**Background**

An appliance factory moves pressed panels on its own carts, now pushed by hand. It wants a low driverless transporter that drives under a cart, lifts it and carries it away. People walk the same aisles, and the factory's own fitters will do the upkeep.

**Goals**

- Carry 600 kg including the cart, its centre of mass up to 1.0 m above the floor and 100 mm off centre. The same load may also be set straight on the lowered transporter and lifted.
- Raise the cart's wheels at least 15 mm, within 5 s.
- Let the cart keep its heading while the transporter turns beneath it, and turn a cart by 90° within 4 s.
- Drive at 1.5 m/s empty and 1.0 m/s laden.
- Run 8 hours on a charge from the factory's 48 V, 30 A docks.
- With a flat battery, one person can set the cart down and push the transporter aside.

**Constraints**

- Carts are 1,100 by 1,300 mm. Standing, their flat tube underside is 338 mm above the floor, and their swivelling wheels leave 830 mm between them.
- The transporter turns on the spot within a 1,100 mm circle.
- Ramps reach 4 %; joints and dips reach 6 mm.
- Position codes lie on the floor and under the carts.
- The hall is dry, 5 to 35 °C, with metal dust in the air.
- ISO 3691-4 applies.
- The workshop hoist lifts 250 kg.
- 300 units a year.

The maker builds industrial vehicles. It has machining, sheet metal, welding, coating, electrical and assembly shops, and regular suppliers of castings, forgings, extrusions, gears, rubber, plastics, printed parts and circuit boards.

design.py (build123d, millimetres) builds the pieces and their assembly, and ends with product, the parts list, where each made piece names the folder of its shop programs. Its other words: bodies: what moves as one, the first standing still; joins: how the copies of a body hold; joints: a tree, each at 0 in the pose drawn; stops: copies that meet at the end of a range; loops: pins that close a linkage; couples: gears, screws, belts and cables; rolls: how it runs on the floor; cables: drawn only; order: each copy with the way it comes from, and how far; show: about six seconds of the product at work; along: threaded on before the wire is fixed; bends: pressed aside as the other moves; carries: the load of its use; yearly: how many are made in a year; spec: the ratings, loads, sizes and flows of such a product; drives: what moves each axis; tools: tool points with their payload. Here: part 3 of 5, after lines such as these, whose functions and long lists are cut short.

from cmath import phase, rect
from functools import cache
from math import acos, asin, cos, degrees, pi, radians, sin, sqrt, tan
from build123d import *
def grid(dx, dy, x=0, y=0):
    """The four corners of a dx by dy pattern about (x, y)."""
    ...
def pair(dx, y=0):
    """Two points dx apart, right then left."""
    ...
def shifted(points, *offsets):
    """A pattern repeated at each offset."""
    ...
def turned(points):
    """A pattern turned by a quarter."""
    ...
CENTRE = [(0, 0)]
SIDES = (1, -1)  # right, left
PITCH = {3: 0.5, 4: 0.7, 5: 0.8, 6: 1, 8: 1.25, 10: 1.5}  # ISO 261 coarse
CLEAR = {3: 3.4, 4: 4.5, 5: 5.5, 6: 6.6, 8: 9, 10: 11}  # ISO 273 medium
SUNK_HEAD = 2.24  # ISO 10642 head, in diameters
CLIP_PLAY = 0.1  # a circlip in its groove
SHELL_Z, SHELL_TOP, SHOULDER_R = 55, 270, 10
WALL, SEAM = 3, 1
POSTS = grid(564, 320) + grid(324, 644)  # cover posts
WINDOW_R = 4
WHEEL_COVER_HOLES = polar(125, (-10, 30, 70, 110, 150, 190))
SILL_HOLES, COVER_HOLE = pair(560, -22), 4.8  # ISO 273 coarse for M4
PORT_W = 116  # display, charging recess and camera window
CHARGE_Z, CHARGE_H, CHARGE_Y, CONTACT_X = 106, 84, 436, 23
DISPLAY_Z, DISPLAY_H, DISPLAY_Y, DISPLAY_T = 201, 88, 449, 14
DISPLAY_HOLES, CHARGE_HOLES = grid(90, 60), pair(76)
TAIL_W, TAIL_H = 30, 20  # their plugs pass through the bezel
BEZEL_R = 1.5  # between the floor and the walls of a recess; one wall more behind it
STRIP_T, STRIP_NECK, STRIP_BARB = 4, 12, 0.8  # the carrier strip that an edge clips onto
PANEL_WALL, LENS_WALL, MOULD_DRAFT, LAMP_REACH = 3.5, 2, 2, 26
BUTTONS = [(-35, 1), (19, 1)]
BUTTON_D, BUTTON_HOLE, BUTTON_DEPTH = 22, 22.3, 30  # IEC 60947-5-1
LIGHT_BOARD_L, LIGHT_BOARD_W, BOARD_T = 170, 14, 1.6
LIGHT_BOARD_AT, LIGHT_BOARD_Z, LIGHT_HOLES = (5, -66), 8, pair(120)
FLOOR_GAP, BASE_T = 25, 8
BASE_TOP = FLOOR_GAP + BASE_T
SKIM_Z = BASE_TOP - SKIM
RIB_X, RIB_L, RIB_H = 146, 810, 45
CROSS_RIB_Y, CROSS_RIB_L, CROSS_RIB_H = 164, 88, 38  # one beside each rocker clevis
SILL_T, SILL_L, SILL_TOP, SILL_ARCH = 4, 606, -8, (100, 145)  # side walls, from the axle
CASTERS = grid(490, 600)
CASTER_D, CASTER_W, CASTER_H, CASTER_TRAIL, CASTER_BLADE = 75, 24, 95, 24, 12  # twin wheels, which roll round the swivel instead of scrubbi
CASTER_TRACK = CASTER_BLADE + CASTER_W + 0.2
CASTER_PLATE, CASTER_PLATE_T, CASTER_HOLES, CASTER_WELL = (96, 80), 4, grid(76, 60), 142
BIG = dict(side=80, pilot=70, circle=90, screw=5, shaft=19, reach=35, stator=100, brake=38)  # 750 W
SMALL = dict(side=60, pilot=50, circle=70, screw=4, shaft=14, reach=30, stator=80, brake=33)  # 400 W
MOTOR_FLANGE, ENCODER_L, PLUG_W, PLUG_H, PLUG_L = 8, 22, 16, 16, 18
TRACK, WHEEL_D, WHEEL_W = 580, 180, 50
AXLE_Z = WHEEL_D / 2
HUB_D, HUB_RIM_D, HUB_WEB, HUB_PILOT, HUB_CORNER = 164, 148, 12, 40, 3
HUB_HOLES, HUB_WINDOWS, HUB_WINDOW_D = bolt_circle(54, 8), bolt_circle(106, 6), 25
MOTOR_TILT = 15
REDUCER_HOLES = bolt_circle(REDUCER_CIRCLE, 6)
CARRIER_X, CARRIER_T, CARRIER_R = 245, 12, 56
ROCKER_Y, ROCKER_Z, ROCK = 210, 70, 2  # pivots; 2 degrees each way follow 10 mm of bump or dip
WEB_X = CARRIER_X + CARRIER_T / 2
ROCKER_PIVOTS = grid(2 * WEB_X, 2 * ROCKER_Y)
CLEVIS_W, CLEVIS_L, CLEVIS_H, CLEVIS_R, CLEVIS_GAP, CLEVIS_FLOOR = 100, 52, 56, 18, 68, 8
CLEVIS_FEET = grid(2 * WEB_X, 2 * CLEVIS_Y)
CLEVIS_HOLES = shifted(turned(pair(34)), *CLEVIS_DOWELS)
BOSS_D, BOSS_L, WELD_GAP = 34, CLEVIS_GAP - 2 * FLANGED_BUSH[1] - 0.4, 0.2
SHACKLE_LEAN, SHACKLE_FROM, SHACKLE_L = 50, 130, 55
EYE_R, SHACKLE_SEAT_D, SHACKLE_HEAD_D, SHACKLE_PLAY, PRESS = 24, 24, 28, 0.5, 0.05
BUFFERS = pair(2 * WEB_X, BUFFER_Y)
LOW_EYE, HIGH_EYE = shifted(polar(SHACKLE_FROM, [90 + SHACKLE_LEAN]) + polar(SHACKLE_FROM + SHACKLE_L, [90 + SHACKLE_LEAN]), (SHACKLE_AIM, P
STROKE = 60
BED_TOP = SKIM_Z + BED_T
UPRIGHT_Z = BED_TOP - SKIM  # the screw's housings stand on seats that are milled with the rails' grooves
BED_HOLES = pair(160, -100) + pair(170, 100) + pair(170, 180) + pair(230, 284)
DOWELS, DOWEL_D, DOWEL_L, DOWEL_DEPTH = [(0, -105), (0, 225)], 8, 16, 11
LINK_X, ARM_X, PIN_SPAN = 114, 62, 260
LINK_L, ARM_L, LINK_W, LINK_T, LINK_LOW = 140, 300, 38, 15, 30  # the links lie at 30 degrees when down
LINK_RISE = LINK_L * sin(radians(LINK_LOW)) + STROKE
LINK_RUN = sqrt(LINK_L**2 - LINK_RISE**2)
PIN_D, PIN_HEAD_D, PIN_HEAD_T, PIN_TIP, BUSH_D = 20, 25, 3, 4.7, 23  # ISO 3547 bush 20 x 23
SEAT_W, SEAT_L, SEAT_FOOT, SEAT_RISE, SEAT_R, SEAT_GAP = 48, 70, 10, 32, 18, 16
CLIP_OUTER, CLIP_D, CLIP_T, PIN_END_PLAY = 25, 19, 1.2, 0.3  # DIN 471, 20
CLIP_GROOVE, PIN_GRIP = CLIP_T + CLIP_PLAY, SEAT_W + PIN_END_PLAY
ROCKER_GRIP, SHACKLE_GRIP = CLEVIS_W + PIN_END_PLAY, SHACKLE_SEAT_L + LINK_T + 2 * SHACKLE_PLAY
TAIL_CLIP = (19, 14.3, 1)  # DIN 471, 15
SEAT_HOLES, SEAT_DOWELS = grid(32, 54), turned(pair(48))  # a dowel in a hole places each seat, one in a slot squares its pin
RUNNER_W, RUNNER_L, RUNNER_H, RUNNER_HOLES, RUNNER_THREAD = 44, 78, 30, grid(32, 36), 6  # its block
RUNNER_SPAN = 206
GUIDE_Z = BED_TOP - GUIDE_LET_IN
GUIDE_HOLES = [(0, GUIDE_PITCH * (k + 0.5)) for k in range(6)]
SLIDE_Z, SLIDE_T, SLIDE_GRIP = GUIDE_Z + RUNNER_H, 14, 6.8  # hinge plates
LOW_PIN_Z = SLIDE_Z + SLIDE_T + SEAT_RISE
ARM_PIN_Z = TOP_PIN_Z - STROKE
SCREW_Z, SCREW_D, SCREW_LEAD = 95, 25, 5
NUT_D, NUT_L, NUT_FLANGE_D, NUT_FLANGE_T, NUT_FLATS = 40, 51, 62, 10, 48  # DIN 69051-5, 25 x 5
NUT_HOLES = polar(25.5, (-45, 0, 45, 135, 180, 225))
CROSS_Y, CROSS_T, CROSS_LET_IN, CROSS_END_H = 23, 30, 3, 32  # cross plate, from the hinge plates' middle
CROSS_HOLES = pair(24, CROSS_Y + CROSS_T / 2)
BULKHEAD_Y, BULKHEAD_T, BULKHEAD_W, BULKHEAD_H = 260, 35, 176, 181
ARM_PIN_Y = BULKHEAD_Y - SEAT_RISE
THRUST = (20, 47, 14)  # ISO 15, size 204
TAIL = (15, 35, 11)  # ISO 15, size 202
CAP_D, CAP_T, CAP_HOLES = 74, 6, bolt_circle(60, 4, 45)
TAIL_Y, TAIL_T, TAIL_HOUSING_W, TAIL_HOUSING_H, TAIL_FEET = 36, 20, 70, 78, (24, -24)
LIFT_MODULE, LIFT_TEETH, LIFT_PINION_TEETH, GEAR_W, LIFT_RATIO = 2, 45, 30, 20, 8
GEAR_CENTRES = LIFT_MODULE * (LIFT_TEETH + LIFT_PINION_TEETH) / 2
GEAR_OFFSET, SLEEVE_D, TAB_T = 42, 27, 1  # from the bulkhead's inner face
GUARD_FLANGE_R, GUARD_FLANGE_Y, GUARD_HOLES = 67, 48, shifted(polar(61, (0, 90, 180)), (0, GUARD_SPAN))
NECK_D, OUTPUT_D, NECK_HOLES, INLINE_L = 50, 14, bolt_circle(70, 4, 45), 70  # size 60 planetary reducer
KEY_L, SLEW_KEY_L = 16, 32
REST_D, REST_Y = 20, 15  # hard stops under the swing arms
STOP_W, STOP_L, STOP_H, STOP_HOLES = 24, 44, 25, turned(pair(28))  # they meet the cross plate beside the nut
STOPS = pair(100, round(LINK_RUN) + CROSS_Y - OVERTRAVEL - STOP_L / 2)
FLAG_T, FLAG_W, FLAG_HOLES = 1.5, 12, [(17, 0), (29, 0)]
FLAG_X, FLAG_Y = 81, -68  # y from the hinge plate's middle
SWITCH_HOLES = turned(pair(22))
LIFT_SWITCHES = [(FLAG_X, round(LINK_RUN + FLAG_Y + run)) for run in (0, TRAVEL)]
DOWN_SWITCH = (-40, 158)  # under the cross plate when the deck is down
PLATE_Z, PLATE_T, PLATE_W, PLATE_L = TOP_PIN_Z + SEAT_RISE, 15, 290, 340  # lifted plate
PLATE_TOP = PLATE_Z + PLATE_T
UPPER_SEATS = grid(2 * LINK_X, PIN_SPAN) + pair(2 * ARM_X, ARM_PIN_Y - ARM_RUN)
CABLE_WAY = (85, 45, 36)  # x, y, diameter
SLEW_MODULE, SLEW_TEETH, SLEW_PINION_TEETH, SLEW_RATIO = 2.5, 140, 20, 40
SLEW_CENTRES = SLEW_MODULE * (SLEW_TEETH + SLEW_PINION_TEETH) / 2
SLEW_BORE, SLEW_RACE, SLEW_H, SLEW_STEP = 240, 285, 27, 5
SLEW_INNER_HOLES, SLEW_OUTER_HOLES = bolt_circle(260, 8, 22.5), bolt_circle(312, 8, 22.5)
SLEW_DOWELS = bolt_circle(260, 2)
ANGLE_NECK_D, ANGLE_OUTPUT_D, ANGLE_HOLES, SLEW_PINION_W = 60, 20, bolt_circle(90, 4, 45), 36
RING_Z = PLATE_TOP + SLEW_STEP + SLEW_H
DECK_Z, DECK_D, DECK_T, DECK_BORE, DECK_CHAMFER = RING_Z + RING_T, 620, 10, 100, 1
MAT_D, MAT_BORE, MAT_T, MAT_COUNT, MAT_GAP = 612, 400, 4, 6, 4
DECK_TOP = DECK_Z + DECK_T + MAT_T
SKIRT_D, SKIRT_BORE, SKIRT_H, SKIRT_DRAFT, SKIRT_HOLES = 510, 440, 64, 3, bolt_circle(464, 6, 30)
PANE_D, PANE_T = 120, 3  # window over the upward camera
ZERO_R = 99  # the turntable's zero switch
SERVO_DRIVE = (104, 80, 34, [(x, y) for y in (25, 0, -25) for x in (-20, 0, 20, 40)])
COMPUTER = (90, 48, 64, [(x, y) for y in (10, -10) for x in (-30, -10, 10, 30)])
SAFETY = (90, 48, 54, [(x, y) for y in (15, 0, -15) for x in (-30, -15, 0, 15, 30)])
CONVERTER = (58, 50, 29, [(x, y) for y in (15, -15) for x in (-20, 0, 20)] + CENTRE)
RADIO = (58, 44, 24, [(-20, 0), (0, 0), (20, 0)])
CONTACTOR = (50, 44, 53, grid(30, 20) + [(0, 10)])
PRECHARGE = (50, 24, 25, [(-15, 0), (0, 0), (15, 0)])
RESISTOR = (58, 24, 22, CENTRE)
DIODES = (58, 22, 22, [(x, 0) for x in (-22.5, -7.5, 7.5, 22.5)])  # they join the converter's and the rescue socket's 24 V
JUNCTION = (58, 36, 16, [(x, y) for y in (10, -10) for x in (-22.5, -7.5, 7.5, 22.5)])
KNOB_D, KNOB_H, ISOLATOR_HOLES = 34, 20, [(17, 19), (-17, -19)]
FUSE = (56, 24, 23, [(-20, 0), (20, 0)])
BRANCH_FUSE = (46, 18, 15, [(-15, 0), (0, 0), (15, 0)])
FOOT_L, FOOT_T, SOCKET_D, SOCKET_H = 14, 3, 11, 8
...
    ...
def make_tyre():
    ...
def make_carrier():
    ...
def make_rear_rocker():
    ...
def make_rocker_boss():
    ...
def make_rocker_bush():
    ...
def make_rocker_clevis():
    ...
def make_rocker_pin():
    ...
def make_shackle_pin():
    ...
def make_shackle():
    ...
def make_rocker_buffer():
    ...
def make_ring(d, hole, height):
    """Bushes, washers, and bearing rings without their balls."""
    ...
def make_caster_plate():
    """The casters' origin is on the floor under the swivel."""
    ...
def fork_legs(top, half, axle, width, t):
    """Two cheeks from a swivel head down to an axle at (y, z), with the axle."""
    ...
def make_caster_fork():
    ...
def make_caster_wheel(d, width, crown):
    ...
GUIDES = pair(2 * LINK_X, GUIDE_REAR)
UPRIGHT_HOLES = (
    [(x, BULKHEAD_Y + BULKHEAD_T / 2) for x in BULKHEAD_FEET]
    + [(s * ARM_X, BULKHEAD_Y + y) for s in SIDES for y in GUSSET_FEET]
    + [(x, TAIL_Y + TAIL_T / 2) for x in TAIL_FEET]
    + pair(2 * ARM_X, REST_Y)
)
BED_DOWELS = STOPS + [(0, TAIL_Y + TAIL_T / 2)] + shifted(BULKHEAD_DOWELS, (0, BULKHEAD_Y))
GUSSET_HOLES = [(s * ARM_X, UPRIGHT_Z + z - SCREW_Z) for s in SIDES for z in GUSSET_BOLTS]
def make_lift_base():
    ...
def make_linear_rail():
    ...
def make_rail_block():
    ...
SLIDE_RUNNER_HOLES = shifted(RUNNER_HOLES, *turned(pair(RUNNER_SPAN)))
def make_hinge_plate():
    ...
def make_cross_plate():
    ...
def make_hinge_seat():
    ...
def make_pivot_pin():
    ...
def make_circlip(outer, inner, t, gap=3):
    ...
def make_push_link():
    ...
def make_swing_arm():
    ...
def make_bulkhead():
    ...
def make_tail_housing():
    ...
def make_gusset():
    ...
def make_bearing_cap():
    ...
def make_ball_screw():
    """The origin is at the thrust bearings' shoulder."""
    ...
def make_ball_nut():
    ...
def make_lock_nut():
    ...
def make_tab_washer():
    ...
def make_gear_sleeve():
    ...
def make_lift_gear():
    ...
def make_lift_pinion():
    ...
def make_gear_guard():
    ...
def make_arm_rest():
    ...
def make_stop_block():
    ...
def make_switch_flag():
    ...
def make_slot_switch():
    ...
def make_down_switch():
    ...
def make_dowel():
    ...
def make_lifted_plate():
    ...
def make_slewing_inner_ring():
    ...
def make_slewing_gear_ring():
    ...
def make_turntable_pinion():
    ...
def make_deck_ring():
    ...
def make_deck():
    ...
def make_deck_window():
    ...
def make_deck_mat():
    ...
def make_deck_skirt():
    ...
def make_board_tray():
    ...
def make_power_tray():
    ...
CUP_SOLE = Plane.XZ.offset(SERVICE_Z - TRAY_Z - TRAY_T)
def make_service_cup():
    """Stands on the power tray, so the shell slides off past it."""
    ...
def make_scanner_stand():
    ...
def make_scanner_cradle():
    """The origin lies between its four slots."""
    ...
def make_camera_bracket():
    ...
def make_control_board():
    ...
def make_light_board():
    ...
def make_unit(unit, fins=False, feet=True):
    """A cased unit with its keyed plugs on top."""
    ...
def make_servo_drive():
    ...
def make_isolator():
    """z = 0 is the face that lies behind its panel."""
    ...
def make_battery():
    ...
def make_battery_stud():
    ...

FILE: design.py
def make_harness_plate():
    """Stands on a long rib and holds a duct clear of the lift and the wheel drive."""
    with BuildPart() as plate:
        extrude(rounded_outline(HARNESS_OUTLINE, 4), amount=HARNESS_T)
        bore(CLEAR[4], 0, HARNESS_T, HARNESS_HOLES + shifted(SIDE_DUCT_HOLES, SIDE_DUCT_AT))
        bore(4, 0, HARNESS_T, shifted(turned(unit_holes(JUNCTION)), HARNESS_SHELF) + [LOOP_FOOT_AT])
    return plate.part


def make_duct(length, height, holes, notch=0):
    """Lies along x on its back; its clip-on lid is drawn as one with it."""
    with BuildPart() as duct:
        pad(length, DUCT_W, 0, height)
        pocket(length, DUCT_W - 2 * DUCT_WALL, DUCT_WALL, height - DUCT_WALL)
        if notch:
            pocket(notch, DUCT_W, DUCT_WALL, height - DUCT_WALL, [(0, DUCT_W / 2)])
        boss(DUCT_NUT_D, 0, DUCT_NUT_H, holes)
        bore(4, 0, DUCT_NUT_H, holes)
    return duct.part


def clip_eye(d):
    """The middle of a P-clip's eye, from its screw."""
    return -d / 2 - CLIP_BAND - CLIP_TAIL, 0, d / 2 + CLIP_BAND


def make_cable_clip(d):
    x, _, z = clip_eye(d)
    with BuildPart() as clip:
        boss(d + 2 * CLIP_BAND, -CLIP_W / 2, CLIP_W / 2, [(x, z)], Plane.XZ)
        pad(CLIP_TAIL - x, CLIP_W, 0, 2 * CLIP_BAND, [((CLIP_TAIL + x) / 2, 0)])
        bore(d, -CLIP_W / 2, CLIP_W / 2, [(x, z)], Plane.XZ)
        bore(CLEAR[4], 0, 2 * CLIP_BAND)
    return clip.part


def make_grommet():
    d = CABLE_WAY[2]
    with BuildPart() as grommet:
        boss(d + 4, -2, 0)
        boss(d, 0, PLATE_T)
        boss(d + 4, PLATE_T, PLATE_T + 2)
        bore(d - 4, -2, PLATE_T + 2)
    return grommet.part


def make_scanner():
    with BuildPart() as scanner:
        with BuildSketch():
            RectangleRounded(SCANNER_W, SCANNER_W, 10)
        extrude(amount=SCANNER_BASE)
        boss(SOCKET_D, -SCANNER_W / 2 - SOCKET_H, SCANNER_W / 2 + SOCKET_H, [(0, 20)], Plane.YZ)
        bore(4, 0, 9, SCANNER_HOLES)
    return scanner.part


def make_scanner_head():
    return dish(SCANNER_D, SCANNER_H - SCANNER_BASE, 4, 5)


def make_depth_camera():
    with BuildPart() as camera:
        with BuildSketch(Plane.XZ):
            with Locations((0, DEPTH_T / 2)):
                SlotOverall(DEPTH_W, DEPTH_T)
        extrude(amount=DEPTH_T / 2, both=True)
        bore(11, -DEPTH_T / 2, 1 - DEPTH_T / 2, [(x, DEPTH_T / 2) for x in (-28, 0, 28)], Plane.XZ)
        bore(4, 0, 9, DEPTH_HOLES)
    return camera.part


def make_code_camera():
    with BuildPart() as camera:
        with BuildSketch():
            RectangleRounded(CAMERA_W, CAMERA_W, 4)
        extrude(amount=CAMERA_H)
        boss(36, CAMERA_H, CAMERA_H + 3)  # ring light
        boss(16, CAMERA_H, CAMERA_H + 8)
        boss(SOCKET_D, -CAMERA_W / 2 - 4, 0, [(0, 20)], Plane.XZ)
        bore(4, 0, 9, CAMERA_HOLES)
    return camera.part


def make_display():
    with BuildPart() as display:
        with BuildSketch():
            RectangleRounded(PORT_W - 2, DISPLAY_H - 2, WINDOW_R)
        extrude(amount=DISPLAY_T)
        fillet(display.edges().group_by(Axis.Z)[0], BEZEL_R)  # the back edge of its case
        pocket(PORT_W - 22, DISPLAY_H - 14, DISPLAY_T - 1, DISPLAY_T)
        pad(TAIL_W, TAIL_H, -14, 0)
        bore(4, 0, 9, DISPLAY_HOLES)
    return display.part


def make_display_glass():
    with BuildPart() as glass:
        pad(PORT_W - 22, DISPLAY_H - 14, DISPLAY_T - 1, DISPLAY_T)
    return glass.part


def make_charging_block():
    with BuildPart() as block:
        pad(100, 64, 0, 10)
        pad(90, 12, 10, 30, [(0, -24)])
        pad(TAIL_W, TAIL_H, -18, 0)
        bore(4, 0, 9, CHARGE_HOLES)
        bore(6, 5, 30, pair(2 * CONTACT_X, -24))
    return block.part


def make_charging_contact():
    with BuildPart() as contact:
        pad(40, 14, 12, 32, [(0, -23)])
        pocket(40, 12, 12, 30, [(0, -24)])
        boss(6, 6, 30, [(0, -24)])  # terminal stud
    return contact.part

def make_panel_device(d, height, stem=0, keyhole=False):
    """A 22 mm button, switch or antenna; z = 0 is the panel's face."""
    with BuildPart() as device:
        boss(d, stem, stem + height)
        fillet(device.edges().sort_by(Axis.Z)[-1], height / 3)
        boss(26, 0, max(stem, 1.5))
        boss(BUTTON_D, -14, 0)
        boss(18, -BUTTON_DEPTH, 0)
        if keyhole:
            pocket(2, 9, 0, height)
    return device.part


def hexagon(flats, z0, z1):
    with BuildPart() as prism:
        with BuildSketch(Plane.XY.offset(z0)):
            RegularPolygon(flats / 2, 6, major_radius=False)
        extrude(amount=z1 - z0)
    return prism.part


def make_rescue_socket():
    """z = 0 is the panel's face."""
    with BuildPart() as inlet:
        boss(RESCUE_D, -RESCUE_REACH, RESCUE_REACH)
        boss(RESCUE_FLANGE_D, 0, WALL)
        bore(RESCUE_D - 3, WALL, RESCUE_REACH)
        boss(1.5, WALL, RESCUE_REACH - 3, pair(4))
    return inlet.part


def make_panel_nut(flats=27, d=BUTTON_D):
    with BuildPart() as nut:
        add(hexagon(flats, -3, 0))
        bore(d, -3, 0)
    return nut.part


def make_spacer(size, length):
    with BuildPart() as spacer:
        add(hexagon(1.5 * size + 1, 0, length))
        boss(size, -5, 0)
        bore(size, length - 7, length)
    return spacer.part


@cache
def make_screw(standard, size, length):
    with BuildPart() as screw:
        boss(size, -length, 0)
        if standard == "ISO4762":
            top = size
            boss({3: 5.5, 4: 7, 5: 8.5, 6: 10, 8: 13}[size], 0, top)
        elif standard == "ISO10642":
            top, depth = 0, (SUNK_HEAD - 1) * size / 2
            Cone(size / 2, SUNK_HEAD * size / 2, depth, align=(Align.CENTER, Align.CENTER, Align.MAX))
        elif standard == "TAPPING":
            top = 2.4
            chamfer(screw.edges().sort_by(Axis.Z)[0], 1.1)
            boss(5.5, 0, top)
            fillet(screw.edges().sort_by(Axis.Z)[-1], 1)
        else:
            top = 0.55 * size
            boss(1.9 * size, 0, top)
            fillet(screw.edges().sort_by(Axis.Z)[-1], 0.45 * size)
        add(hexagon(0.62 * size, top - 0.4 * size, top), mode=Mode.SUBTRACT)
    return screw.part


# ================================================================ Cart and load


def make_cart():
    """The works' own trolley: a ladder of square tube on four legs, with two hoops at its far corners; closed tubes are solid."""
    end = (CART_L - TUBE) / 2
    hoops = pair(CART_W - HOOP_W, end)
    with BuildPart() as cart:
        pad(TUBE, CART_L, DECK_TOP, CART_TOP, pair(CART_W - TUBE) + BEARERS)
        pad(CART_W, TUBE, DECK_TOP, CART_TOP, [(0, end * (2 * k / (CART_BARS - 1) - 1)) for k in range(CART_BARS)])
        pocket(TUBE - 2 * TUBE_WALL, CART_L, DECK_TOP + TUBE_WALL, CART_TOP - TUBE_WALL, pair(CART_W - TUBE))
        pad(LEG, LEG, DECK_TOP - LEG_L, DECK_TOP, LEGS)
        pad(SOLE, SOLE, SOLE_Z, SOLE_Z + SOLE_T, LEGS)
        boss(13, SOLE_Z - 8, SOLE_Z + SOLE_T + 8, shifted(SOLE_BOLTS, *LEGS))
        pad(TUBE, TUBE, CART_TOP, CART_TOP + HOOP_H, shifted(pair(HOOP_W - TUBE), *hoops))
        pad(HOOP_W, TUBE, CART_TOP + HOOP_H - TUBE, CART_TOP + HOOP_H, hoops)
    return cart.part


CART_AXLE = (-CART_TRAIL, CART_WHEEL_D / 2 - CART_CASTER_H)


def make_cart_fork():
    with BuildPart() as fork:
        boss(76, -22, 0)
        add(fork_legs(-16, 24, CART_AXLE, CART_WHEEL_W + 6, 4))
        boss(CART_WHEEL_D - 40, -CART_WHEEL_W / 2 + 2, CART_WHEEL_W / 2 - 2, [CART_AXLE], Plane.YZ)  # wheel centre
    return fork.part


def make_cart_tyre():
    with BuildPart() as tyre:
        add(make_caster_wheel(CART_WHEEL_D, CART_WHEEL_W, 16))
        bore(CART_WHEEL_D - 40, -CART_WHEEL_W, CART_WHEEL_W)
    return tyre.part


def make_pallet():
    opening = PALLET_H - PALLET_DECK
    with BuildPart() as pallet:
        with BuildSketch():
            RectangleRounded(PALLET, PALLET, 15)
        extrude(amount=PALLET_H)
        for side, sill in ((Plane.XZ, -PALLET_R), (Plane.YZ, PALLET_DECK)):
            with BuildSketch(side):
                with Locations(*pair(PALLET_MIDDLE + PALLET_GAP, (sill + opening) / 2)):
                    RectangleRounded(PALLET_GAP, opening - sill, PALLET_R)
            extrude(amount=PALLET, both=True, mode=Mode.SUBTRACT)
    return pallet.part


def make_slip_sheet():
    with BuildPart() as sheet:
        pad(SHEET, SHEET, 0, SHEET_T)
    return sheet.part


def make_load_panel(width, height, hole_w, hole_h):
    """One layer of nested pressings, with the punched holes of its rim."""
    holes = [(45 * k + 11 * row, height / 2 + row * height / 5) for k in range(-5, 6) for row in (-1, 1)]
    with BuildPart() as panel:
        pad(width, LOAD_L, 0, height)
        pocket(hole_w, hole_h, LOAD_L / 2 - 15, LOAD_L / 2, holes, REAR)
    return panel.part


# ================================================================ Places


def place(origin, z=(0, 0, 1), x=(1, 0, 0)):
    return frame(origin, z, x).location


def spots(places, points, z=0, way=1):
    """A place at each point of each place, at height z, looking up (1) or down (-1)."""
    return [p * Pos(x, y, z) * Rot(90 - 90 * way, 0, 0) for p in places for x, y in points]


def upright(y, z=SCREW_Z):
    """On the lift's middle plane, z forward and y up."""
    return place((0, y, z), (0, 1, 0), (-1, 0, 0))


def lengthwise(x, y, z, angle=0):
    """A plate on edge, its x forward and raised by angle, its z to the right."""
    return place((x, y, z), (1, 0, 0), (0, cos(radians(angle)), sin(radians(angle))))


HOME = [Location()]
ENDS = [Location(), Rot(0, 0, 180)]  # rear, front
FLANK_PLACES = [flank.location for flank in FLANKS]
RIGHT_LAMPS, LEFT_LAMPS = ([end * lamp.location for end in ENDS] for lamp in LAMPS)
CORNERS = [(side, end * lamp.location) for end in ENDS for side, lamp in zip(SIDES, LAMPS)]
LIGHT_BOARDS = [p * Pos(side * LIGHT_BOARD_AT[0], LIGHT_BOARD_AT[1], LIGHT_BOARD_Z - BOARD_T) for side, p in CORNERS]
DEVICES = [p * Pos(side * x, y, PANEL_WALL) for side, p in CORNERS for x, y in BUTTONS]
ISOLATOR_PLACE = SERVICE.location * Pos(*ISOLATOR_AT, -WALL)
RELEASE_PLACE, RESCUE_PLACE = spots([SERVICE.location], [RELEASE_AT, RESCUE_AT])
SHELL_JUNCTIONS = [end * FLANK_PLACES[0] * Pos(*at, -WALL) * Rot(180, 0, 0) for end, at in zip(ENDS, SHELL_JUNCTIONS_AT)]
DISPLAY_PLACE = REAR.location * Pos(0, DISPLAY_Z, DISPLAY_Y)
CHARGE_PLACE = REAR.location * Pos(0, CHARGE_Z, CHARGE_Y)
CASTER_PLACES = spots(HOME, CASTERS)
CASTER_WHEELS = [lengthwise(x, y, CASTER_D / 2) for x, y in shifted(pair(CASTER_TRACK, -CASTER_TRAIL), *CASTERS)]

AXLES = [place((s * CARRIER_X, 0, AXLE_Z), (s, 0, 0), (0, cos(radians(MOTOR_TILT)), sin(radians(MOTOR_TILT)))) for s in SIDES]
WHEELS = spots(AXLES, CENTRE, TRACK / 2 - CARRIER_X)
WHEEL_MOTORS = [p * WHEEL_INPUT.location * Rot(0, 0, 90 - 90 * s) for s, p in zip(SIDES, AXLES)]
WEBS = [lengthwise(s * WEB_X - CARRIER_T / 2, 0, AXLE_Z) for s in SIDES]
CLEVISES = [Pos(x, y, SKIM_Z) * Rot(0, 0, 180 * (y < 0)) for x, y in CLEVIS_FEET]
ROCKER_AXES = [place((x, y, ROCKER_Z), (-s, 0, 0), (0, 0, 1)) for (x, y), s in zip(ROCKER_PIVOTS, SIDES * 2)]  # z inward
ROCKER_PINS = spots(ROCKER_AXES, CENTRE, -CLEVIS_W / 2)
ROCKER_BUSHES = [spot for p in ROCKER_AXES for s in SIDES for spot in spots([p], CENTRE, s * BOSS_L / 2, s)]
SHACKLE_X = CARRIER_X - 2 * SHACKLE_PLAY - LINK_T / 2
SHACKLES = [lengthwise(s * SHACKLE_X - LINK_T / 2, LOW_EYE[0], AXLE_Z + LOW_EYE[1], 90 + SHACKLE_LEAN) for s in SIDES]
SHACKLE_PINS = [place((s * (CARRIER_X + CARRIER_T), y, AXLE_Z + z), (-s, 0, 0), (0, 0, 1)) for s in SIDES for y, z in (LOW_EYE, HIGH_EYE)]

DOWEL_PLACES = spots(HOME, BASE_DOWELS, FLOOR_GAP) + spots(HOME, BED_DOWELS, BED_TOP - DOWEL_L / 2) + spots(HOME, SLEW_DOWELS, PLATE_TOP - DOWEL_L / 2)
GUIDE_PLACES = spots(HOME, GUIDES, GUIDE_Z)
SLIDES = spots(HOME, pair(2 * LINK_X, LINK_RUN), SLIDE_Z)
LOW_PINS = grid(2 * LINK_X, PIN_SPAN, 0, LINK_RUN)
LOW_SEAT_PLACES = spots(HOME, LOW_PINS, SLIDE_Z + SLIDE_T)
ARM_SEAT_PLACES = [place((s * ARM_X, BULKHEAD_Y, ARM_PIN_Z), (0, -1, 0)) for s in SIDES]
TOP_SEAT_PLACES = spots(HOME, UPPER_SEATS, PLATE_Z, -1)
SEATS = LOW_SEAT_PLACES + ARM_SEAT_PLACES + TOP_SEAT_PLACES  # right and left in turn
SEAT_DOWEL_PLACES = spots(SEATS, SEAT_DOWELS, -DOWEL_L / 2)
PINS = [p * place((s * SEAT_W / 2, 0, SEAT_RISE), (-s, 0, 0), (0, 0, 1)) for p, s in zip(SEATS, SIDES * 6)]
LINK_ANGLE, ARM_ANGLE = degrees(asin(LINK_RISE / LINK_L)), degrees(asin(STROKE / ARM_L))
LINKS = [lengthwise(x - LINK_T / 2, y, LOW_PIN_Z, 180 - LINK_ANGLE) for x, y in LOW_PINS]
ARMS = [lengthwise(s * ARM_X - LINK_T / 2, ARM_PIN_Y, ARM_PIN_Z, 180 - ARM_ANGLE) for s in SIDES]
BUSHES = spots(LINKS, [(0, 0), (LINK_L, 0)]) + spots(ARMS, [(0, 0), (ARM_L, 0)]) + spots(SHACKLES, [(0, 0), (SHACKLE_L, 0)])
CLIPS = [p * Pos(0, 0, grip + CLIP_PLAY / 2) for pins, grip in ((PINS, PIN_GRIP), (ROCKER_PINS, ROCKER_GRIP), (SHACKLE_PINS, SHACKLE_GRIP)) for p in pins]
BULKHEAD = upright(BULKHEAD_Y)
NUT_PLACE = upright(LINK_RUN + CROSS_Y + CROSS_T)
SPINDLE = BULKHEAD * Rot(0, 0, 90)
THRUST_PLACES = [SPINDLE, SPINDLE * Pos(0, 0, THRUST[2])]
TAIL_PLACE = upright(TAIL_Y + TAIL_T - TAIL[2])
LIFT_DRIVE = SPINDLE * Pos(GEAR_CENTRES, 0, 0)
LIFT_OUTPUT = LIFT_DRIVE * Rot(0, 0, 180 / LIFT_PINION_TEETH)
LIFT_MOTOR = LIFT_DRIVE * LIFT_INPUT.location
LIFT_FLAG = Pos(FLAG_X, LINK_RUN + FLAG_Y, SLIDE_Z + SLIDE_T + FLAG_T / 2)

SLEW_DRIVE = Pos(0, -SLEW_CENTRES, PLATE_Z) * Rot(0, 0, 90)
SLEW_OUTPUT = SLEW_DRIVE * Rot(0, 0, 180 / SLEW_PINION_TEETH)
SLEW_MOTOR = SLEW_DRIVE * SLEW_INPUT.location
SLEW_SHOULDER = PLATE_T + SLEW_STEP
PINION_ENDS = [LIFT_OUTPUT * Pos(0, 0, GEAR_OFFSET + GEAR_W), SLEW_OUTPUT * Pos(0, 0, SLEW_SHOULDER + SLEW_PINION_W)]
DECK_FLAG = Pos(0, ZERO_R, DECK_Z - FLAG_T / 2) * Rot(0, 0, -90)
SWITCHES = spots(HOME, LIFT_SWITCHES, BED_TOP) + [Pos(0, ZERO_R, PLATE_TOP) * Rot(0, 0, 90)]
DOWN_SWITCH_PLACE = Pos(*DOWN_SWITCH, BED_TOP)
CAMERAS = [Pos(0, 0, BED_TOP + HOOD_H - HOOD_T) * Rot(180, 0, 0), Pos(0, 0, PLATE_TOP)]

BOARD_TRAY, POWER_TRAY = spots(HOME, CASTERS[:2], TRAY_Z)
RADIO_PLACE, FRONT_JUNCTION = (place((s * (HARNESS_X + HARNESS_T), HARNESS_SHELF[0], BASE_TOP + HARNESS_SHELF[1]), (s, 0, 0), (0, 0, 1)) for s in SIDES)
REAR_JUNCTION = BOARD_TRAY * Pos(*JUNCTION_AT, TRAY_T)
BOARD_PLACE = BOARD_TRAY * Pos(*BOARD_AT, TRAY_T + BOARD_LIFT)
CONTACTOR_PLACE, PRECHARGE_PLACE, CONVERTER_PLACE, RESISTOR_PLACE, DIODES_PLACE = spots(HOME, [CONTACTOR_AT, PRECHARGE_AT, CONVERTER_AT, RESISTOR_AT, DIODES_AT], BASE_TOP)
FUSE_PLACE, BRANCH_FUSE_PLACE = spots([POWER_TRAY], [FUSE_AT, BRANCH_FUSE_AT], TRAY_T)
COMPUTER_PLACE, SAFETY_PLACE = (Pos(*at, BASE_TOP) * Rot(0, 0, 90) for at in (COMPUTER_AT, SAFETY_AT))
DRIVE_PLACES = [Pos(*at, BASE_TOP) * end for at, end in zip(SERVO_DRIVES_AT, ENDS)]  # sockets outboard, clear of the turntable's reducer
UNITS = [
    (SERVO_DRIVE, DRIVE_PLACES[0]), (SERVO_DRIVE, DRIVE_PLACES[1]), (COMPUTER, COMPUTER_PLACE), (SAFETY, SAFETY_PLACE),
    (CONVERTER, CONVERTER_PLACE), (RESISTOR, RESISTOR_PLACE), (CONTACTOR, CONTACTOR_PLACE), (PRECHARGE, PRECHARGE_PLACE),
    (DIODES, DIODES_PLACE), (RADIO, RADIO_PLACE), (JUNCTION, FRONT_JUNCTION), (JUNCTION, REAR_JUNCTION), (FUSE, FUSE_PLACE), (BRANCH_FUSE, BRANCH_FUSE_PLACE),
]
HARNESS_PLATES = [lengthwise(x, 0, BASE_TOP) for x in (HARNESS_X, -HARNESS_X - HARNESS_T)]
SIDE_DUCTS = [place((s * HARNESS_X, SIDE_DUCT_AT[0], BASE_TOP + SIDE_DUCT_AT[1]), (-s, 0, 0), (0, -s, 0)) for s in SIDES]
CROSS_DUCT = Pos(0, CROSS_DUCT_Y, BASE_TOP)
BUNDLE_CLIPS = [place((*LOOP_TOP_AT, PLATE_Z), (0, 0, -1), (-1, 0, 0)), HARNESS_PLATES[0] * place((*LOOP_FOOT_AT, 0), (0, 0, -1), (0, 1, 0)), *spots(HOME, BUNDLE_CLIPS_AT, BED_TOP)]
MOTOR_CLIPS, LEAD_CLIPS = [p * Rot(0, 0, 180) for p in spots(HOME, MOTOR_CLIPS_AT, BED_TOP)], spots(HOME, LEAD_CLIPS_AT, BED_TOP)
BATTERY_PLACE = Pos(0, BATTERY_Y, BASE_TOP)
STAND_PLACE = Pos(0, STAND_Y, BASE_TOP)
CRADLE_PLACE = Pos(0, SCANNER_Y, CRADLE_Z) * Rot(-SCAN_DIP, 0, 0)
CRADLE_CLAMPS = [place((s * (STAND_SPAN / 2 + STAND_T / 2 + CRADLE_T), SCANNER_Y + y, CRADLE_Z), (s, 0, 0), (0, 0, 1)) for s in SIDES for y, _ in CRADLE_HOLES]
SCANNER_PLACE, DEPTH_PLACE = CRADLE_PLACE * Pos(0, 0, CRADLE_RISE), Pos(0, DEPTH_Y, STAND_TOP)

CART_CASTERS = [Pos(x, y, SOLE_Z) * Rot(0, 0, angle) for (x, y), angle in zip(LEGS, CART_SWIVELS)]
LOAD_Z = CART_TOP + PALLET_H + SHEET_T

CAP, SUNK, BUTTON, TAPPING = "ISO4762", "ISO10642", "ISO7380", "TAPPING"
# Screws of M6 and over are of class 10.9; all that go into metal and bear on metal get thread locker, the others a nylon patch.
SCREWS = {  # standard, size, length, places
    "Caster screw": (CAP, 8, 12, spots(CASTER_PLACES, CASTER_HOLES, CASTER_H - CASTER_PLATE_T, -1)),
    "Clevis screw": (SUNK, 8, 25, spots(HOME, shifted(CLEVIS_HOLES, *CLEVIS_FEET), FLOOR_GAP, -1)),
    "Wheel reducer screw": (CAP, 6, 22, spots(AXLES, REDUCER_HOLES, CARRIER_T)),
    "Wheel motor screw": (CAP, 5, 16, spots(WHEEL_MOTORS, motor_holes(BIG), -MOTOR_FLANGE, -1)),
    "Wheel screw": (CAP, 6, 25, spots(WHEELS, HUB_HOLES, HUB_WEB / 2)),
    "Lift base screw": (SUNK, 8, 16, spots(HOME, BED_HOLES, FLOOR_GAP, -1)),
    "Upright screw": (SUNK, 10, 30, spots(HOME, UPRIGHT_HOLES, SKIM_Z, -1)),
    "Rail screw": (CAP, 5, 16, spots(GUIDE_PLACES, GUIDE_HOLES, 9)),
    "Stop screw": (CAP, 8, 35, spots(HOME, shifted(STOP_HOLES, *STOPS), BED_TOP + STOP_H)),
    "Rail block screw": (CAP, 5, 12, spots(SLIDES, SLIDE_RUNNER_HOLES, SLIDE_GRIP)),
    "Cross plate screw": (CAP, 8, 40, spots(SLIDES, CROSS_HOLES, SLIDE_T - CROSS_LET_IN + CROSS_END_H)),
    "Nut screw": (CAP, 6, 20, spots([NUT_PLACE], NUT_HOLES, NUT_FLANGE_T)),
    "Lower seat screw": (CAP, 8, 20, spots(LOW_SEAT_PLACES, SEAT_HOLES, SEAT_FOOT)),
    "Arm seat screw": (CAP, 8, 25, spots(ARM_SEAT_PLACES, SEAT_HOLES, SEAT_FOOT)),
    "Upper seat screw": (CAP, 8, 22, spots(TOP_SEAT_PLACES, SEAT_HOLES, SEAT_FOOT)),
    "Gusset screw": (CAP, 8, 50, spots([BULKHEAD], GUSSET_HOLES, BULKHEAD_T)),
    "Cap screw": (CAP, 5, 16, spots([BULKHEAD], CAP_HOLES, -CAP_T, -1)),
    "Lift reducer screw": (CAP, 5, 45, spots([LIFT_DRIVE], NECK_HOLES, BULKHEAD_T)),
    "Lift motor screw": (CAP, 4, 16, spots([LIFT_MOTOR], motor_holes(SMALL), -MOTOR_FLANGE, -1)),
    "Guard screw": (BUTTON, 4, 10, spots([BULKHEAD], GUARD_HOLES, BULKHEAD_T + WALL)),
    "Pinion screw": (CAP, 5, 12, spots(PINION_ENDS, CENTRE, 2)),
    "Flag screw": (CAP, 3, 10, spots([LIFT_FLAG], FLAG_HOLES, FLAG_T / 2) + spots([DECK_FLAG], FLAG_HOLES, -FLAG_T / 2, -1)),
    "Switch screw": (CAP, 3, 10, spots(SWITCHES + [DOWN_SWITCH_PLACE], SWITCH_HOLES, 4)),
    "Bracket screw": (CAP, 4, 8, spots(HOME, HOOD_HOLES, BED_TOP + HOOD_T)),
    "Floor camera screw": (BUTTON, 4, 8, spots(CAMERAS[:1], CAMERA_HOLES, -HOOD_T, -1)),
    "Deck camera screw": (CAP, 4, 20, spots(CAMERAS[1:], CAMERA_HOLES, -PLATE_T, -1)),
    "Turntable reducer screw": (SUNK, 6, 25, spots([SLEW_DRIVE], ANGLE_HOLES, PLATE_T)),
    "Turntable motor screw": (CAP, 4, 16, spots([SLEW_MOTOR], motor_holes(SMALL), -MOTOR_FLANGE, -1)),
    "Slewing ring screw": (CAP, 8, 40, spots(HOME, SLEW_INNER_HOLES, PLATE_TOP + SLEW_H)),
    "Deck screw": (SUNK, 8, 45, spots(HOME, SLEW_OUTER_HOLES, DECK_Z + DECK_T)),
    "Skirt screw": (BUTTON, 5, 12, spots(HOME, SKIRT_HOLES, DECK_Z - WALL, -1)),
    "Tray screw": (BUTTON, 5, 16, spots(HOME, TRAY_POSTS, TRAY_Z + TRAY_T)),
    "Cup screw": (BUTTON, 4, 10, spots([ISOLATOR_PLACE], ISOLATOR_HOLES, WALL) + spots([SERVICE.location * CUP_SOLE.location], CUP_HOLES, -CUP_FOOT_T, -1)),
    "Unit screw": (CAP, 4, 8, [spot for unit, p in UNITS for spot in spots([p], unit_holes(unit), FOOT_T)]),
    "Board screw": (CAP, 3, 6, spots([BOARD_PLACE], BOARD_HOLES, BOARD_T)),
    "Battery screw": (CAP, 6, 10, spots([BATTERY_PLACE], BATTERY_HOLES[:2], FOOT_T)),
    "Stud screw": (CAP, 6, 14, spots([BATTERY_PLACE], BATTERY_HOLES[2:], STUD_H)),
    "Harness plate screw": (BUTTON, 4, 8, spots(HARNESS_PLATES[:1], HARNESS_HOLES, HARNESS_T) + spots(HARNESS_PLATES[1:], HARNESS_HOLES, 0, -1)),
    "Side duct screw": (BUTTON, 4, 8, spots(SIDE_DUCTS, SIDE_DUCT_HOLES, -HARNESS_T, -1)),
    "Cross duct screw": (SUNK, 4, 12, spots([CROSS_DUCT], CROSS_DUCT_HOLES, -BASE_T, -1)),
    "Clip screw": (BUTTON, 4, 8, spots(BUNDLE_CLIPS + MOTOR_CLIPS + LEAD_CLIPS, CENTRE, 2 * CLIP_BAND)),
    "Stand screw": (CAP, 5, 10, spots([STAND_PLACE], STAND_HOLES, STAND_T)),
    "Sensor screw": (CAP, 4, 10, spots([SCANNER_PLACE], SCANNER_HOLES, -CRADLE_T, -1) + spots([DEPTH_PLACE], DEPTH_HOLES, -STAND_T, -1)),
    "Cradle screw": (BUTTON, 5, 10, spots(CRADLE_CLAMPS, CENTRE, 1)),
    "Bay screw": (BUTTON, 4, 8, spots([STAND_PLACE], BAY_HOLES, BAY_Z + BAY_T - BASE_TOP)),
    "Post screw": (SUNK, 5, 20, spots(HOME, POSTS + TRAY_POSTS, FLOOR_GAP, -1)),
    "Edge screw": (SUNK, 4, 10, spots([end * seat.location for end in ENDS for seat in EDGE_SCREW_SEATS], CENTRE, STRIP_T)),
    "Light screw": (TAPPING, 2.9, 8, spots(LIGHT_BOARDS, LIGHT_HOLES, 0, -1)),
    "Bezel screw": (BUTTON, 4, 10, spots([DISPLAY_PLACE], DISPLAY_HOLES, -WALL, -1) + spots([CHARGE_PLACE], CHARGE_HOLES, -WALL, -1)),
    "Sill screw": (BUTTON, 4, 8, spots(FLANK_PLACES, SILL_HOLES)),
    "Wheel cover screw": (BUTTON, 4, 10, spots(FLANK_PLACES, WHEEL_COVER_HOLES, WALL)),
    "Top cover screw": (BUTTON, 5, 16, spots(HOME, POSTS, SHELL_TOP + WALL)),
}


def copies(piece, places):
    return [p * piece for p in places]


def screws(name):
    standard, size, length, places = SCREWS[name]
    return copies(make_screw(standard, size, length), places)


if __name__ == "__main__":
    assembly = Compound(children=[
        Pos(0, 0, FLOOR_GAP) * make_base_plate(),  # Base plate-1
        *copies(make_long_rib(), [lengthwise(s * RIB_X - BASE_T / 2, 0, BASE_TOP) for s in SIDES]),  # Long rib
        *copies(make_cross_rib(), [end * place((RIB_X + BASE_T / 2, y + BASE_T / 2, BASE_TOP), (0, -1, 0)) for end in ENDS for y in (CROSS_RIB_Y, -CROSS_RIB_Y)]),  # Cross rib
        *copies(make_side_wall(), spots(FLANK_PLACES, CENTRE, -WALL - SILL_T)),  # Side wall
        *copies(make_edge_rail(), ENDS),  # Edge rail
        *copies(make_caster_seat(), spots(HOME, CASTERS, CASTER_H)),  # Caster seat
        *copies(make_caster_plate(), CASTER_PLACES),  # Caster plate
        *copies(make_caster_fork(), CASTER_PLACES),  # Caster fork
        *copies(make_caster_wheel(CASTER_D, CASTER_W, 3), CASTER_WHEELS),  # Caster wheel
        *copies(make_cover_post(), spots(HOME, POSTS, BASE_TOP)),  # Cover post
        *copies(make_tray_post(), spots(HOME, TRAY_POSTS, BASE_TOP)),  # Tray post

        *copies(make_rocker_clevis(), CLEVISES),  # Rocker clevis
        *copies(make_rocker_pin(), ROCKER_PINS),  # Rocker pin
        *copies(make_carrier(), WEBS),  # Carrier
        *copies(make_rear_rocker(), WEBS),  # Rear rocker
        *copies(make_rocker_boss(), spots(ROCKER_AXES, CENTRE, -BOSS_L / 2)),  # Rocker boss
        *copies(make_rocker_bush(), ROCKER_BUSHES),  # Rocker bush
        *copies(make_shackle(), SHACKLES),  # Shackle
        *copies(make_shackle_pin(), SHACKLE_PINS),  # Shackle pin

        *copies(make_rocker_buffer(), spots(HOME, BUFFERS, BASE_TOP)),  # Rocker buffer
        *copies(make_wheel_reducer(), AXLES),  # Wheel reducer
        *copies(make_wheel_flange(), AXLES),  # Wheel flange
        *copies(make_reducer_input(BIG, WHEEL_HUB_L), WHEEL_MOTORS),  # Wheel reducer input
        *copies(make_motor(BIG), WHEEL_MOTORS),  # Wheel motor
        *copies(make_rotor(BIG), WHEEL_MOTORS),  # Wheel rotor
        *copies(make_brake(BIG), WHEEL_MOTORS),  # Wheel brake
        *copies(make_encoder(BIG), WHEEL_MOTORS),  # Wheel encoder
        *copies(make_wheel_hub(), WHEELS),  # Wheel hub
        *copies(make_tyre(), WHEELS),  # Tyre

        Pos(0, 0, SKIM_Z) * make_lift_base(),  # Lift base-1
        *copies(make_dowel(), DOWEL_PLACES + SEAT_DOWEL_PLACES),  # Dowel
        *copies(make_linear_rail(), GUIDE_PLACES),  # Linear rail
        *copies(make_rail_block(), spots(SLIDES, turned(pair(-RUNNER_SPAN)), -RUNNER_H)),  # Rail block
        *copies(make_stop_block(), spots(HOME, STOPS, BED_TOP)),  # Stop block
        *copies(make_arm_rest(), spots(HOME, pair(2 * ARM_X, REST_Y), BED_TOP)),  # Arm rest
        *copies(make_hinge_plate(), SLIDES),  # Hinge plate
        upright(LINK_RUN + CROSS_Y) * make_cross_plate(),  # Cross plate-1
        NUT_PLACE * make_ball_nut(),  # Ball nut-1
        SPINDLE * make_ball_screw(),  # Ball screw-1
        BULKHEAD * make_bulkhead(),  # Bulkhead-1
        *copies(make_gusset(), [lengthwise(s * ARM_X - LINK_T / 2, BULKHEAD_Y, UPRIGHT_Z) for s in SIDES]),  # Gusset
        BULKHEAD * Pos(0, 0, -CAP_T) * make_bearing_cap(),  # Bearing cap-1
        *copies(make_ring(28.6, THRUST[0], THRUST[2]), THRUST_PLACES),  # Thrust bearing inner
        *copies(make_ring(THRUST[1], 28.7, THRUST[2]), THRUST_PLACES),  # Thrust bearing outer
        upright(TAIL_Y) * make_tail_housing(),  # Tail housing-1
        TAIL_PLACE * make_ring(21.4, TAIL[0], TAIL[2]),  # Tail bearing inner-1
        TAIL_PLACE * make_ring(TAIL[1], 21.5, TAIL[2]),  # Tail bearing outer-1
        TAIL_PLACE * Pos(0, 0, -TAIL_CLIP[2] - CLIP_PLAY / 2) * make_circlip(*TAIL_CLIP),  # Tail circlip-1
        SPINDLE * Pos(0, 0, 2 * THRUST[2]) * make_gear_sleeve(),  # Gear sleeve-1
        SPINDLE * Pos(0, 0, GEAR_OFFSET) * make_lift_gear(),  # Lift gear-1
        SPINDLE * Pos(0, 0, GEAR_OFFSET + GEAR_W / 2) * make_key(THRUST[0]),  # Gear key-1
        SPINDLE * Pos(0, 0, GEAR_OFFSET + GEAR_W) * make_tab_washer(),  # Tab washer-1
        SPINDLE * Pos(0, 0, GEAR_OFFSET + GEAR_W + TAB_T) * make_lock_nut(),  # Lock nut-1
        LIFT_DRIVE * make_lift_reducer(),  # Lift reducer-1
        LIFT_OUTPUT * make_output_shaft(LIFT_CASE, GEAR_OFFSET, GEAR_W),  # Lift output shaft-1
        LIFT_MOTOR * make_reducer_input(SMALL, SMALL_HUB_L),  # Lift reducer input-1
        LIFT_MOTOR * make_motor(SMALL),  # Lift motor-1
        LIFT_MOTOR * make_rotor(SMALL),  # Lift rotor-1
        LIFT_MOTOR * make_brake(SMALL),  # Lift brake-1
        LIFT_MOTOR * make_encoder(SMALL),  # Lift encoder-1
        LIFT_OUTPUT * Pos(0, 0, GEAR_OFFSET) * make_lift_pinion(),  # Lift pinion-1
        PINION_ENDS[0] * Pos(0, 0, -GEAR_W / 2) * make_key(OUTPUT_D),  # Pinion key-1
        PINION_ENDS[1] * Pos(0, 0, -SLEW_PINION_W / 2) * make_key(ANGLE_OUTPUT_D, SLEW_KEY_L),  # Turntable key-1
        *copies(make_ring(28, 5.3, 2), PINION_ENDS),  # End washer
        BULKHEAD * Pos(0, 0, BULKHEAD_T) * make_gear_guard(),  # Gear guard-1
        *copies(make_hinge_seat(), SEATS),  # Hinge seat
        *copies(make_pivot_pin(), PINS),  # Pivot pin
        *copies(make_circlip(CLIP_OUTER, CLIP_D, CLIP_T), CLIPS),  # Circlip
        *copies(make_push_link(), LINKS),  # Push link
        *copies(make_swing_arm(), ARMS),  # Swing arm
        *copies(make_ring(BUSH_D, PIN_D, LINK_T), BUSHES),  # Pivot bush
        *copies(make_switch_flag(), [LIFT_FLAG, DECK_FLAG]),  # Switch flag
        *copies(make_slot_switch(), SWITCHES),  # Slot switch
        DOWN_SWITCH_PLACE * make_down_switch(),  # Down switch-1

        Pos(0, 0, PLATE_Z) * make_lifted_plate(),  # Lifted plate-1
        Pos(0, 0, PLATE_TOP) * make_slewing_inner_ring(),  # Slewing inner ring-1
        Pos(0, 0, PLATE_TOP) * make_slewing_gear_ring(),  # Slewing gear ring-1
        SLEW_DRIVE * make_turntable_reducer(),  # Turntable reducer-1
        SLEW_OUTPUT * make_output_shaft(SLEW_CASE, SLEW_SHOULDER, SLEW_PINION_W, SLEW_KEY_L),  # Turntable output shaft-1
        SLEW_MOTOR * make_reducer_input(SMALL, SMALL_HUB_L),  # Turntable reducer input-1
        SLEW_MOTOR * make_motor(SMALL),  # Turntable motor-1
        SLEW_MOTOR * make_rotor(SMALL),  # Turntable rotor-1
        SLEW_MOTOR * make_brake(SMALL),  # Turntable brake-1
        SLEW_MOTOR * make_encoder(SMALL),  # Turntable encoder-1
        SLEW_OUTPUT * Pos(0, 0, SLEW_SHOULDER) * make_turntable_pinion(),  # Turntable pinion-1
        Pos(0, 0, RING_Z) * make_deck_ring(),  # Deck ring-1
        Pos(0, 0, DECK_Z) * make_deck(),  # Deck-1
        Pos(0, 0, DECK_Z - PANE_T) * make_deck_window(),  # Deck window-1
        Pos(0, 0, DECK_Z - SKIRT_H) * make_deck_skirt(),  # Deck skirt-1
        *copies(make_deck_mat(), [Pos(0, 0, DECK_Z + DECK_T) * Rot(0, 0, 360 * k / MAT_COUNT) for k in range(MAT_COUNT)]),  # Deck mat

        BATTERY_PLACE * make_battery(),  # Battery-1
        *copies(make_battery_stud(), spots([BATTERY_PLACE], BATTERY_HOLES[2:])),  # Battery stud
        *copies(make_harness_plate(), HARNESS_PLATES),  # Harness plate
        *copies(make_duct(SIDE_DUCT_L, SIDE_DUCT_H, SIDE_DUCT_HOLES, SIDE_DUCT_NOTCH), SIDE_DUCTS),  # Side duct
        CROSS_DUCT * make_duct(CROSS_DUCT_L, CROSS_DUCT_H, CROSS_DUCT_HOLES),  # Cross duct-1
        *copies(make_cable_clip(BUNDLE_D), BUNDLE_CLIPS),  # Bundle clip
        *copies(make_cable_clip(MOTOR_LEAD_D), MOTOR_CLIPS),  # Motor lead clip
        *copies(make_cable_clip(LEAD_D), LEAD_CLIPS),  # Lead clip
        Pos(*CABLE_WAY[:2], PLATE_Z) * make_grommet(),  # Grommet-1
        BRANCH_FUSE_PLACE * make_unit(BRANCH_FUSE),  # Branch fuse-1
        POWER_TRAY * make_power_tray(),  # Power tray-1
        BOARD_TRAY * make_board_tray(),  # Board tray-1
        FUSE_PLACE * make_unit(FUSE),  # Main fuse-1
        SERVICE.location * make_service_cup(),  # Service cup-1
        ISOLATOR_PLACE * make_isolator(),  # Isolator-1
        CONTACTOR_PLACE * make_unit(CONTACTOR),  # Contactor-1
        PRECHARGE_PLACE * make_unit(PRECHARGE),  # Precharge relay-1
        RESISTOR_PLACE * make_unit(RESISTOR),  # Braking resistor-1
        *copies(make_unit(JUNCTION), [REAR_JUNCTION, FRONT_JUNCTION]),  # Frame junction
        *copies(make_unit(JUNCTION, feet=False), SHELL_JUNCTIONS),  # Shell junction
        CONVERTER_PLACE * make_unit(CONVERTER),  # Converter-1
        DIODES_PLACE * make_unit(DIODES),  # Diode module-1
        *copies(make_servo_drive(), DRIVE_PLACES),  # Servo drive
        COMPUTER_PLACE * make_unit(COMPUTER, fins=True),  # Computer-1
        SAFETY_PLACE * make_unit(SAFETY),  # Safety controller-1
        RADIO_PLACE * make_unit(RADIO),  # Radio-1
        *copies(make_spacer(3, BOARD_LIFT), spots([BOARD_PLACE], BOARD_HOLES, -BOARD_LIFT)),  # Board spacer
        BOARD_PLACE * make_control_board(),  # Control board-1
        Pos(0, 0, BED_TOP) * make_camera_bracket(),  # Camera bracket-1
        *copies(make_code_camera(), CAMERAS),  # Code camera
        STAND_PLACE * make_scanner_stand(),  # Scanner stand-1
        CRADLE_PLACE * make_scanner_cradle(),  # Scanner cradle-1
        *copies(make_ring(10, 5.3, 1), CRADLE_CLAMPS),  # Cradle washer
        SCANNER_PLACE * make_scanner(),  # Scanner-1
        SCANNER_PLACE * Pos(0, 0, SCANNER_BASE) * make_scanner_head(),  # Scanner head-1
        DEPTH_PLACE * make_depth_camera(),  # Depth camera-1
        *copies(make_spacer(4, BAY_Z - STAND_TOP), spots([STAND_PLACE], BAY_HOLES, STAND_H)),  # Bay spacer
        Pos(0, BAY_Y, BAY_Z) * Rot(0, 0, 90) * make_scanner_bay(),  # Scanner bay-1

        ENDS[0] * make_rear_shell(),  # Rear shell-1
        ENDS[1] * make_front_shell(),  # Front shell-1
        *copies(make_top_cover(), spots(ENDS, CENTRE, SHELL_TOP)),  # Top cover
        *copies(make_wheel_cover(), FLANK_PLACES),  # Wheel cover
        *copies(make_edge_strip(), ENDS),  # Edge strip
        *copies(make_contact_edge(), ENDS),  # Contact edge
        ENDS[0] * make_port_cap(),  # Port cap-1
        ENDS[0] * make_rear_bezel(),  # Rear bezel-1
        ENDS[1] * make_front_bezel(),  # Front bezel-1
        DISPLAY_PLACE * make_display(),  # Display-1
        DISPLAY_PLACE * make_display_glass(),  # Display glass-1
        CHARGE_PLACE * make_charging_block(),  # Charging block-1
        CHARGE_PLACE * Pos(CONTACT_X, 0, 0) * make_charging_contact(),  # Plus contact-1
        CHARGE_PLACE * Pos(-CONTACT_X, 0, 0) * make_charging_contact(),  # Minus contact-1
        *copies(make_right_button_panel(), RIGHT_LAMPS),  # Right button panel
        *copies(make_left_button_panel(), LEFT_LAMPS),  # Left button panel
        *copies(make_right_lens(), RIGHT_LAMPS),  # Right lens
        *copies(make_left_lens(), LEFT_LAMPS),  # Left lens
        *copies(make_light_board(), LIGHT_BOARDS),  # Light board
        DEVICES[0] * make_panel_device(20, 4),  # Power button-1
        DEVICES[1] * make_panel_device(18, 3),  # Reset button-1
        RELEASE_PLACE * make_panel_device(18, 3),  # Brake release button-1
        RESCUE_PLACE * make_rescue_socket(),  # Rescue socket-1
        RESCUE_PLACE * Pos(0, 0, -WALL) * make_panel_nut(15, RESCUE_D),  # Socket nut-1
        DEVICES[2] * make_panel_device(20, 6, keyhole=True),  # Key switch-1
        *copies(make_panel_device(24, 14), DEVICES[4::2]),  # Antenna
        *copies(make_panel_device(40, 12, stem=14), DEVICES[5::2] + [DEVICES[3]]),  # Stop button
        *copies(make_panel_nut(), spots(DEVICES, CENTRE, -PANEL_WALL) + spots([RELEASE_PLACE], CENTRE, -WALL)),  # Panel nut

        *screws("Caster screw"),  # Caster screw
        *screws("Clevis screw"),  # Clevis screw
        *screws("Wheel reducer screw"),  # Wheel reducer screw
        *screws("Wheel motor screw"),  # Wheel motor screw
        *screws("Wheel screw"),  # Wheel screw
        *screws("Lift base screw"),  # Lift base screw
        *screws("Upright screw"),  # Upright screw
        *screws("Rail screw"),  # Rail screw
        *screws("Stop screw"),  # Stop screw
        *screws("Rail block screw"),  # Rail block screw
        *screws("Cross plate screw"),  # Cross plate screw
        *screws("Nut screw"),  # Nut screw
        *screws("Lower seat screw"),  # Lower seat screw
        *screws("Arm seat screw"),  # Arm seat screw
        *screws("Upper seat screw"),  # Upper seat screw
        *screws("Gusset screw"),  # Gusset screw
        *screws("Cap screw"),  # Cap screw
        *screws("Lift reducer screw"),  # Lift reducer screw
        *screws("Lift motor screw"),  # Lift motor screw
        *screws("Guard screw"),  # Guard screw
        *screws("Pinion screw"),  # Pinion screw
        *screws("Flag screw"),  # Flag screw
        *screws("Switch screw"),  # Switch screw
        *screws("Bracket screw"),  # Bracket screw
        *screws("Floor camera screw"),  # Floor camera screw
        *screws("Deck camera screw"),  # Deck camera screw
        *screws("Turntable reducer screw"),  # Turntable reducer screw
        *screws("Turntable motor screw"),  # Turntable motor screw
        *screws("Slewing ring screw"),  # Slewing ring screw
        *screws("Deck screw"),  # Deck screw
        *screws("Skirt screw"),  # Skirt screw
        *screws("Tray screw"),  # Tray screw
        *screws("Cup screw"),  # Cup screw
        *screws("Unit screw"),  # Unit screw
        *screws("Board screw"),  # Board screw
        *screws("Battery screw"),  # Battery screw
        *screws("Stud screw"),  # Stud screw
        *screws("Harness plate screw"),  # Harness plate screw
        *screws("Side duct screw"),  # Side duct screw
        *screws("Cross duct screw"),  # Cross duct screw
        *screws("Clip screw"),  # Clip screw
        *screws("Stand screw"),  # Stand screw
        *screws("Sensor screw"),  # Sensor screw
        *screws("Cradle screw"),  # Cradle screw
        *screws("Bay screw"),  # Bay screw
        *screws("Post screw"),  # Post screw
        *screws("Edge screw"),  # Edge screw
        *screws("Light screw"),  # Light screw
        *screws("Bezel screw"),  # Bezel screw
        *screws("Sill screw"),  # Sill screw
        *screws("Wheel cover screw"),  # Wheel cover screw
        *screws("Top cover screw"),  # Top cover screw

        Location() * make_cart(),  # Cart-1
        *copies(make_cart_fork(), CART_CASTERS),  # Cart fork
        *copies(make_cart_tyre(), [p * lengthwise(0, *CART_AXLE) for p in CART_CASTERS]),  # Cart tyre
        Pos(*PALLET_AT, CART_TOP) * make_pallet(),  # Pallet-1
        Pos(*PALLET_AT, CART_TOP + PALLET_H) * make_slip_sheet(),  # Slip sheet-1
        *copies(make_load_panel(LOAD_NARROW, LOAD_PITCH - LOAD_RIM, 22, 7), [Pos(LOAD_AT[0] + LOAD_SHIFT, LOAD_AT[1] + LOAD_SHIFT, LOAD_Z + k * LOAD_PITCH) for k in range(LOAD_PAIRS + 1)]),  # Narrow load panel
        *copies(make_load_panel(LOAD_WIDE, LOAD_RIM, 9, 9), [Pos(*LOAD_AT, LOAD_Z + (k + 1) * LOAD_PITCH - LOAD_RIM) for k in range(LOAD_PAIRS)]),  # Wide load panel
    ])


# ================================================================ Product

UP, DOWN, RIGHT, LEFT, FORE, AFT = [0, 0, 1], [0, 0, -1], [1, 0, 0], [-1, 0, 0], [0, 1, 0], [0, -1, 0]
HANDS = ("right", "left")


def some(name, first, last):
    return [f"{name}-{k}" for k in range(first, last + 1)]


def share(name, k, count):
    """The k-th lot of count copies."""
    return some(name, (k - 1) * count + 1, k * count)


def every(name):
    return some(name, 1, len(SCREWS[name][3]))


def point(p, x=0, y=0, z=0):
    return list((p * Pos(x, y, z)).position)


def heading(p, x=0, y=0, z=1):
    return list((p * Pos(x, y, z)).position - p.position)


def made(names, material, finish, **more):
    return {name: {"folder": name.lower().replace(" ", "_"), "material": material, "finish": finish, **more} for name in names}


def bought(what, finish, grams, threads=None, material="steel", **more):
    return {"bought": what, "finish": finish, "material": material, "grams": grams, **({"threads": threads} if threads else {}), **more}


def threads(size, z0, z1, at=CENTRE, plane=Plane.XY, male=False, pitch=None):
    return [{"male": male, "d": size, "pitch": pitch or PITCH[size], "from": point(plane.location, x, y, z0), "to": point(plane.location, x, y, z1)} for x, y in at]


def servo(name, what, grams):
    looks = {"motor": "aluminium", "rotor": "steel", "brake": "blackened steel", "encoder": "black plastic"}
    return {f"{name} {part}": bought(what, finish, g) for (part, finish), g in zip(looks.items(), grams)}


def reducer(name, what, grams, motor, face, mounting, output, output_threads):
    return {
        f"{name} reducer": bought(what, "aluminium", grams[0], mounting + threads(motor["screw"], 0, 11, motor_holes(motor), face)),
        f"{name} reducer input": bought(what, "steel", grams[1]),
        output: bought(what, "steel", grams[2], output_threads),
    }


def panel_device(what, finish, grams):
    return bought(what, finish, grams, threads(BUTTON_D, 0, -14, male=True, pitch=1), "plastic")


def spacer(size, length, grams):
    ends = threads(size, 0, -5, male=True) + threads(size, length, length - 7)
    return bought(f"hexagon spacer M{size} x {length:g}, male-female", "zinc steel", grams, ends)


CASTER = "twin-wheel AGV swivel castor 75 x 2 x 24, polyurethane, 450 kg"
TROLLEY = "pallet trolley 1100 x 1300, welded steel tube on four 150 mm castors"
GUIDE = "linear guide HGR20 rail with HGH20CA blocks"
BALL_SCREW = "ball screw 2505 with flanged nut and wipers, ends machined, hexagon socket 8"
THRUST_BEARING = "angular contact ball bearing 7204 B 2RS, 20 x 47 x 14"
SLEWING = "four-point slewing bearing, lip sealed, external gear module 2.5 x 140 teeth, two dowel holes"
SCANNER = "safety laser scanner 24 V 6 W with switched fields"
DISPLAY = "4.3 inch touch display 24 V 2 W"
CHARGER = "charging contact block 60 V 30 A"
LOAD = "stack of pressed steel panels"
SMALL_SERVO = "servo motor 48 V 400 W, 1.27 N m, 3000 rpm, with power-off brake and absolute encoder"
STEEL, S355, C45, ALLOY, SHEET_ALLOY = "mild steel S235", "structural steel S355", "steel C45", "aluminium 6061-T6", "aluminium 5052-H32"
LIFT_SHAFT_END, SLEW_SHAFT_END = GEAR_OFFSET + GEAR_W - 0.5, SLEW_SHOULDER + SLEW_PINION_W - 0.5

PIECES = {
    **made(["Base plate", "Long rib", "Cross rib", "Carrier", "Rear rocker", "Rocker boss"], S355, "#1e1f21 paint"),
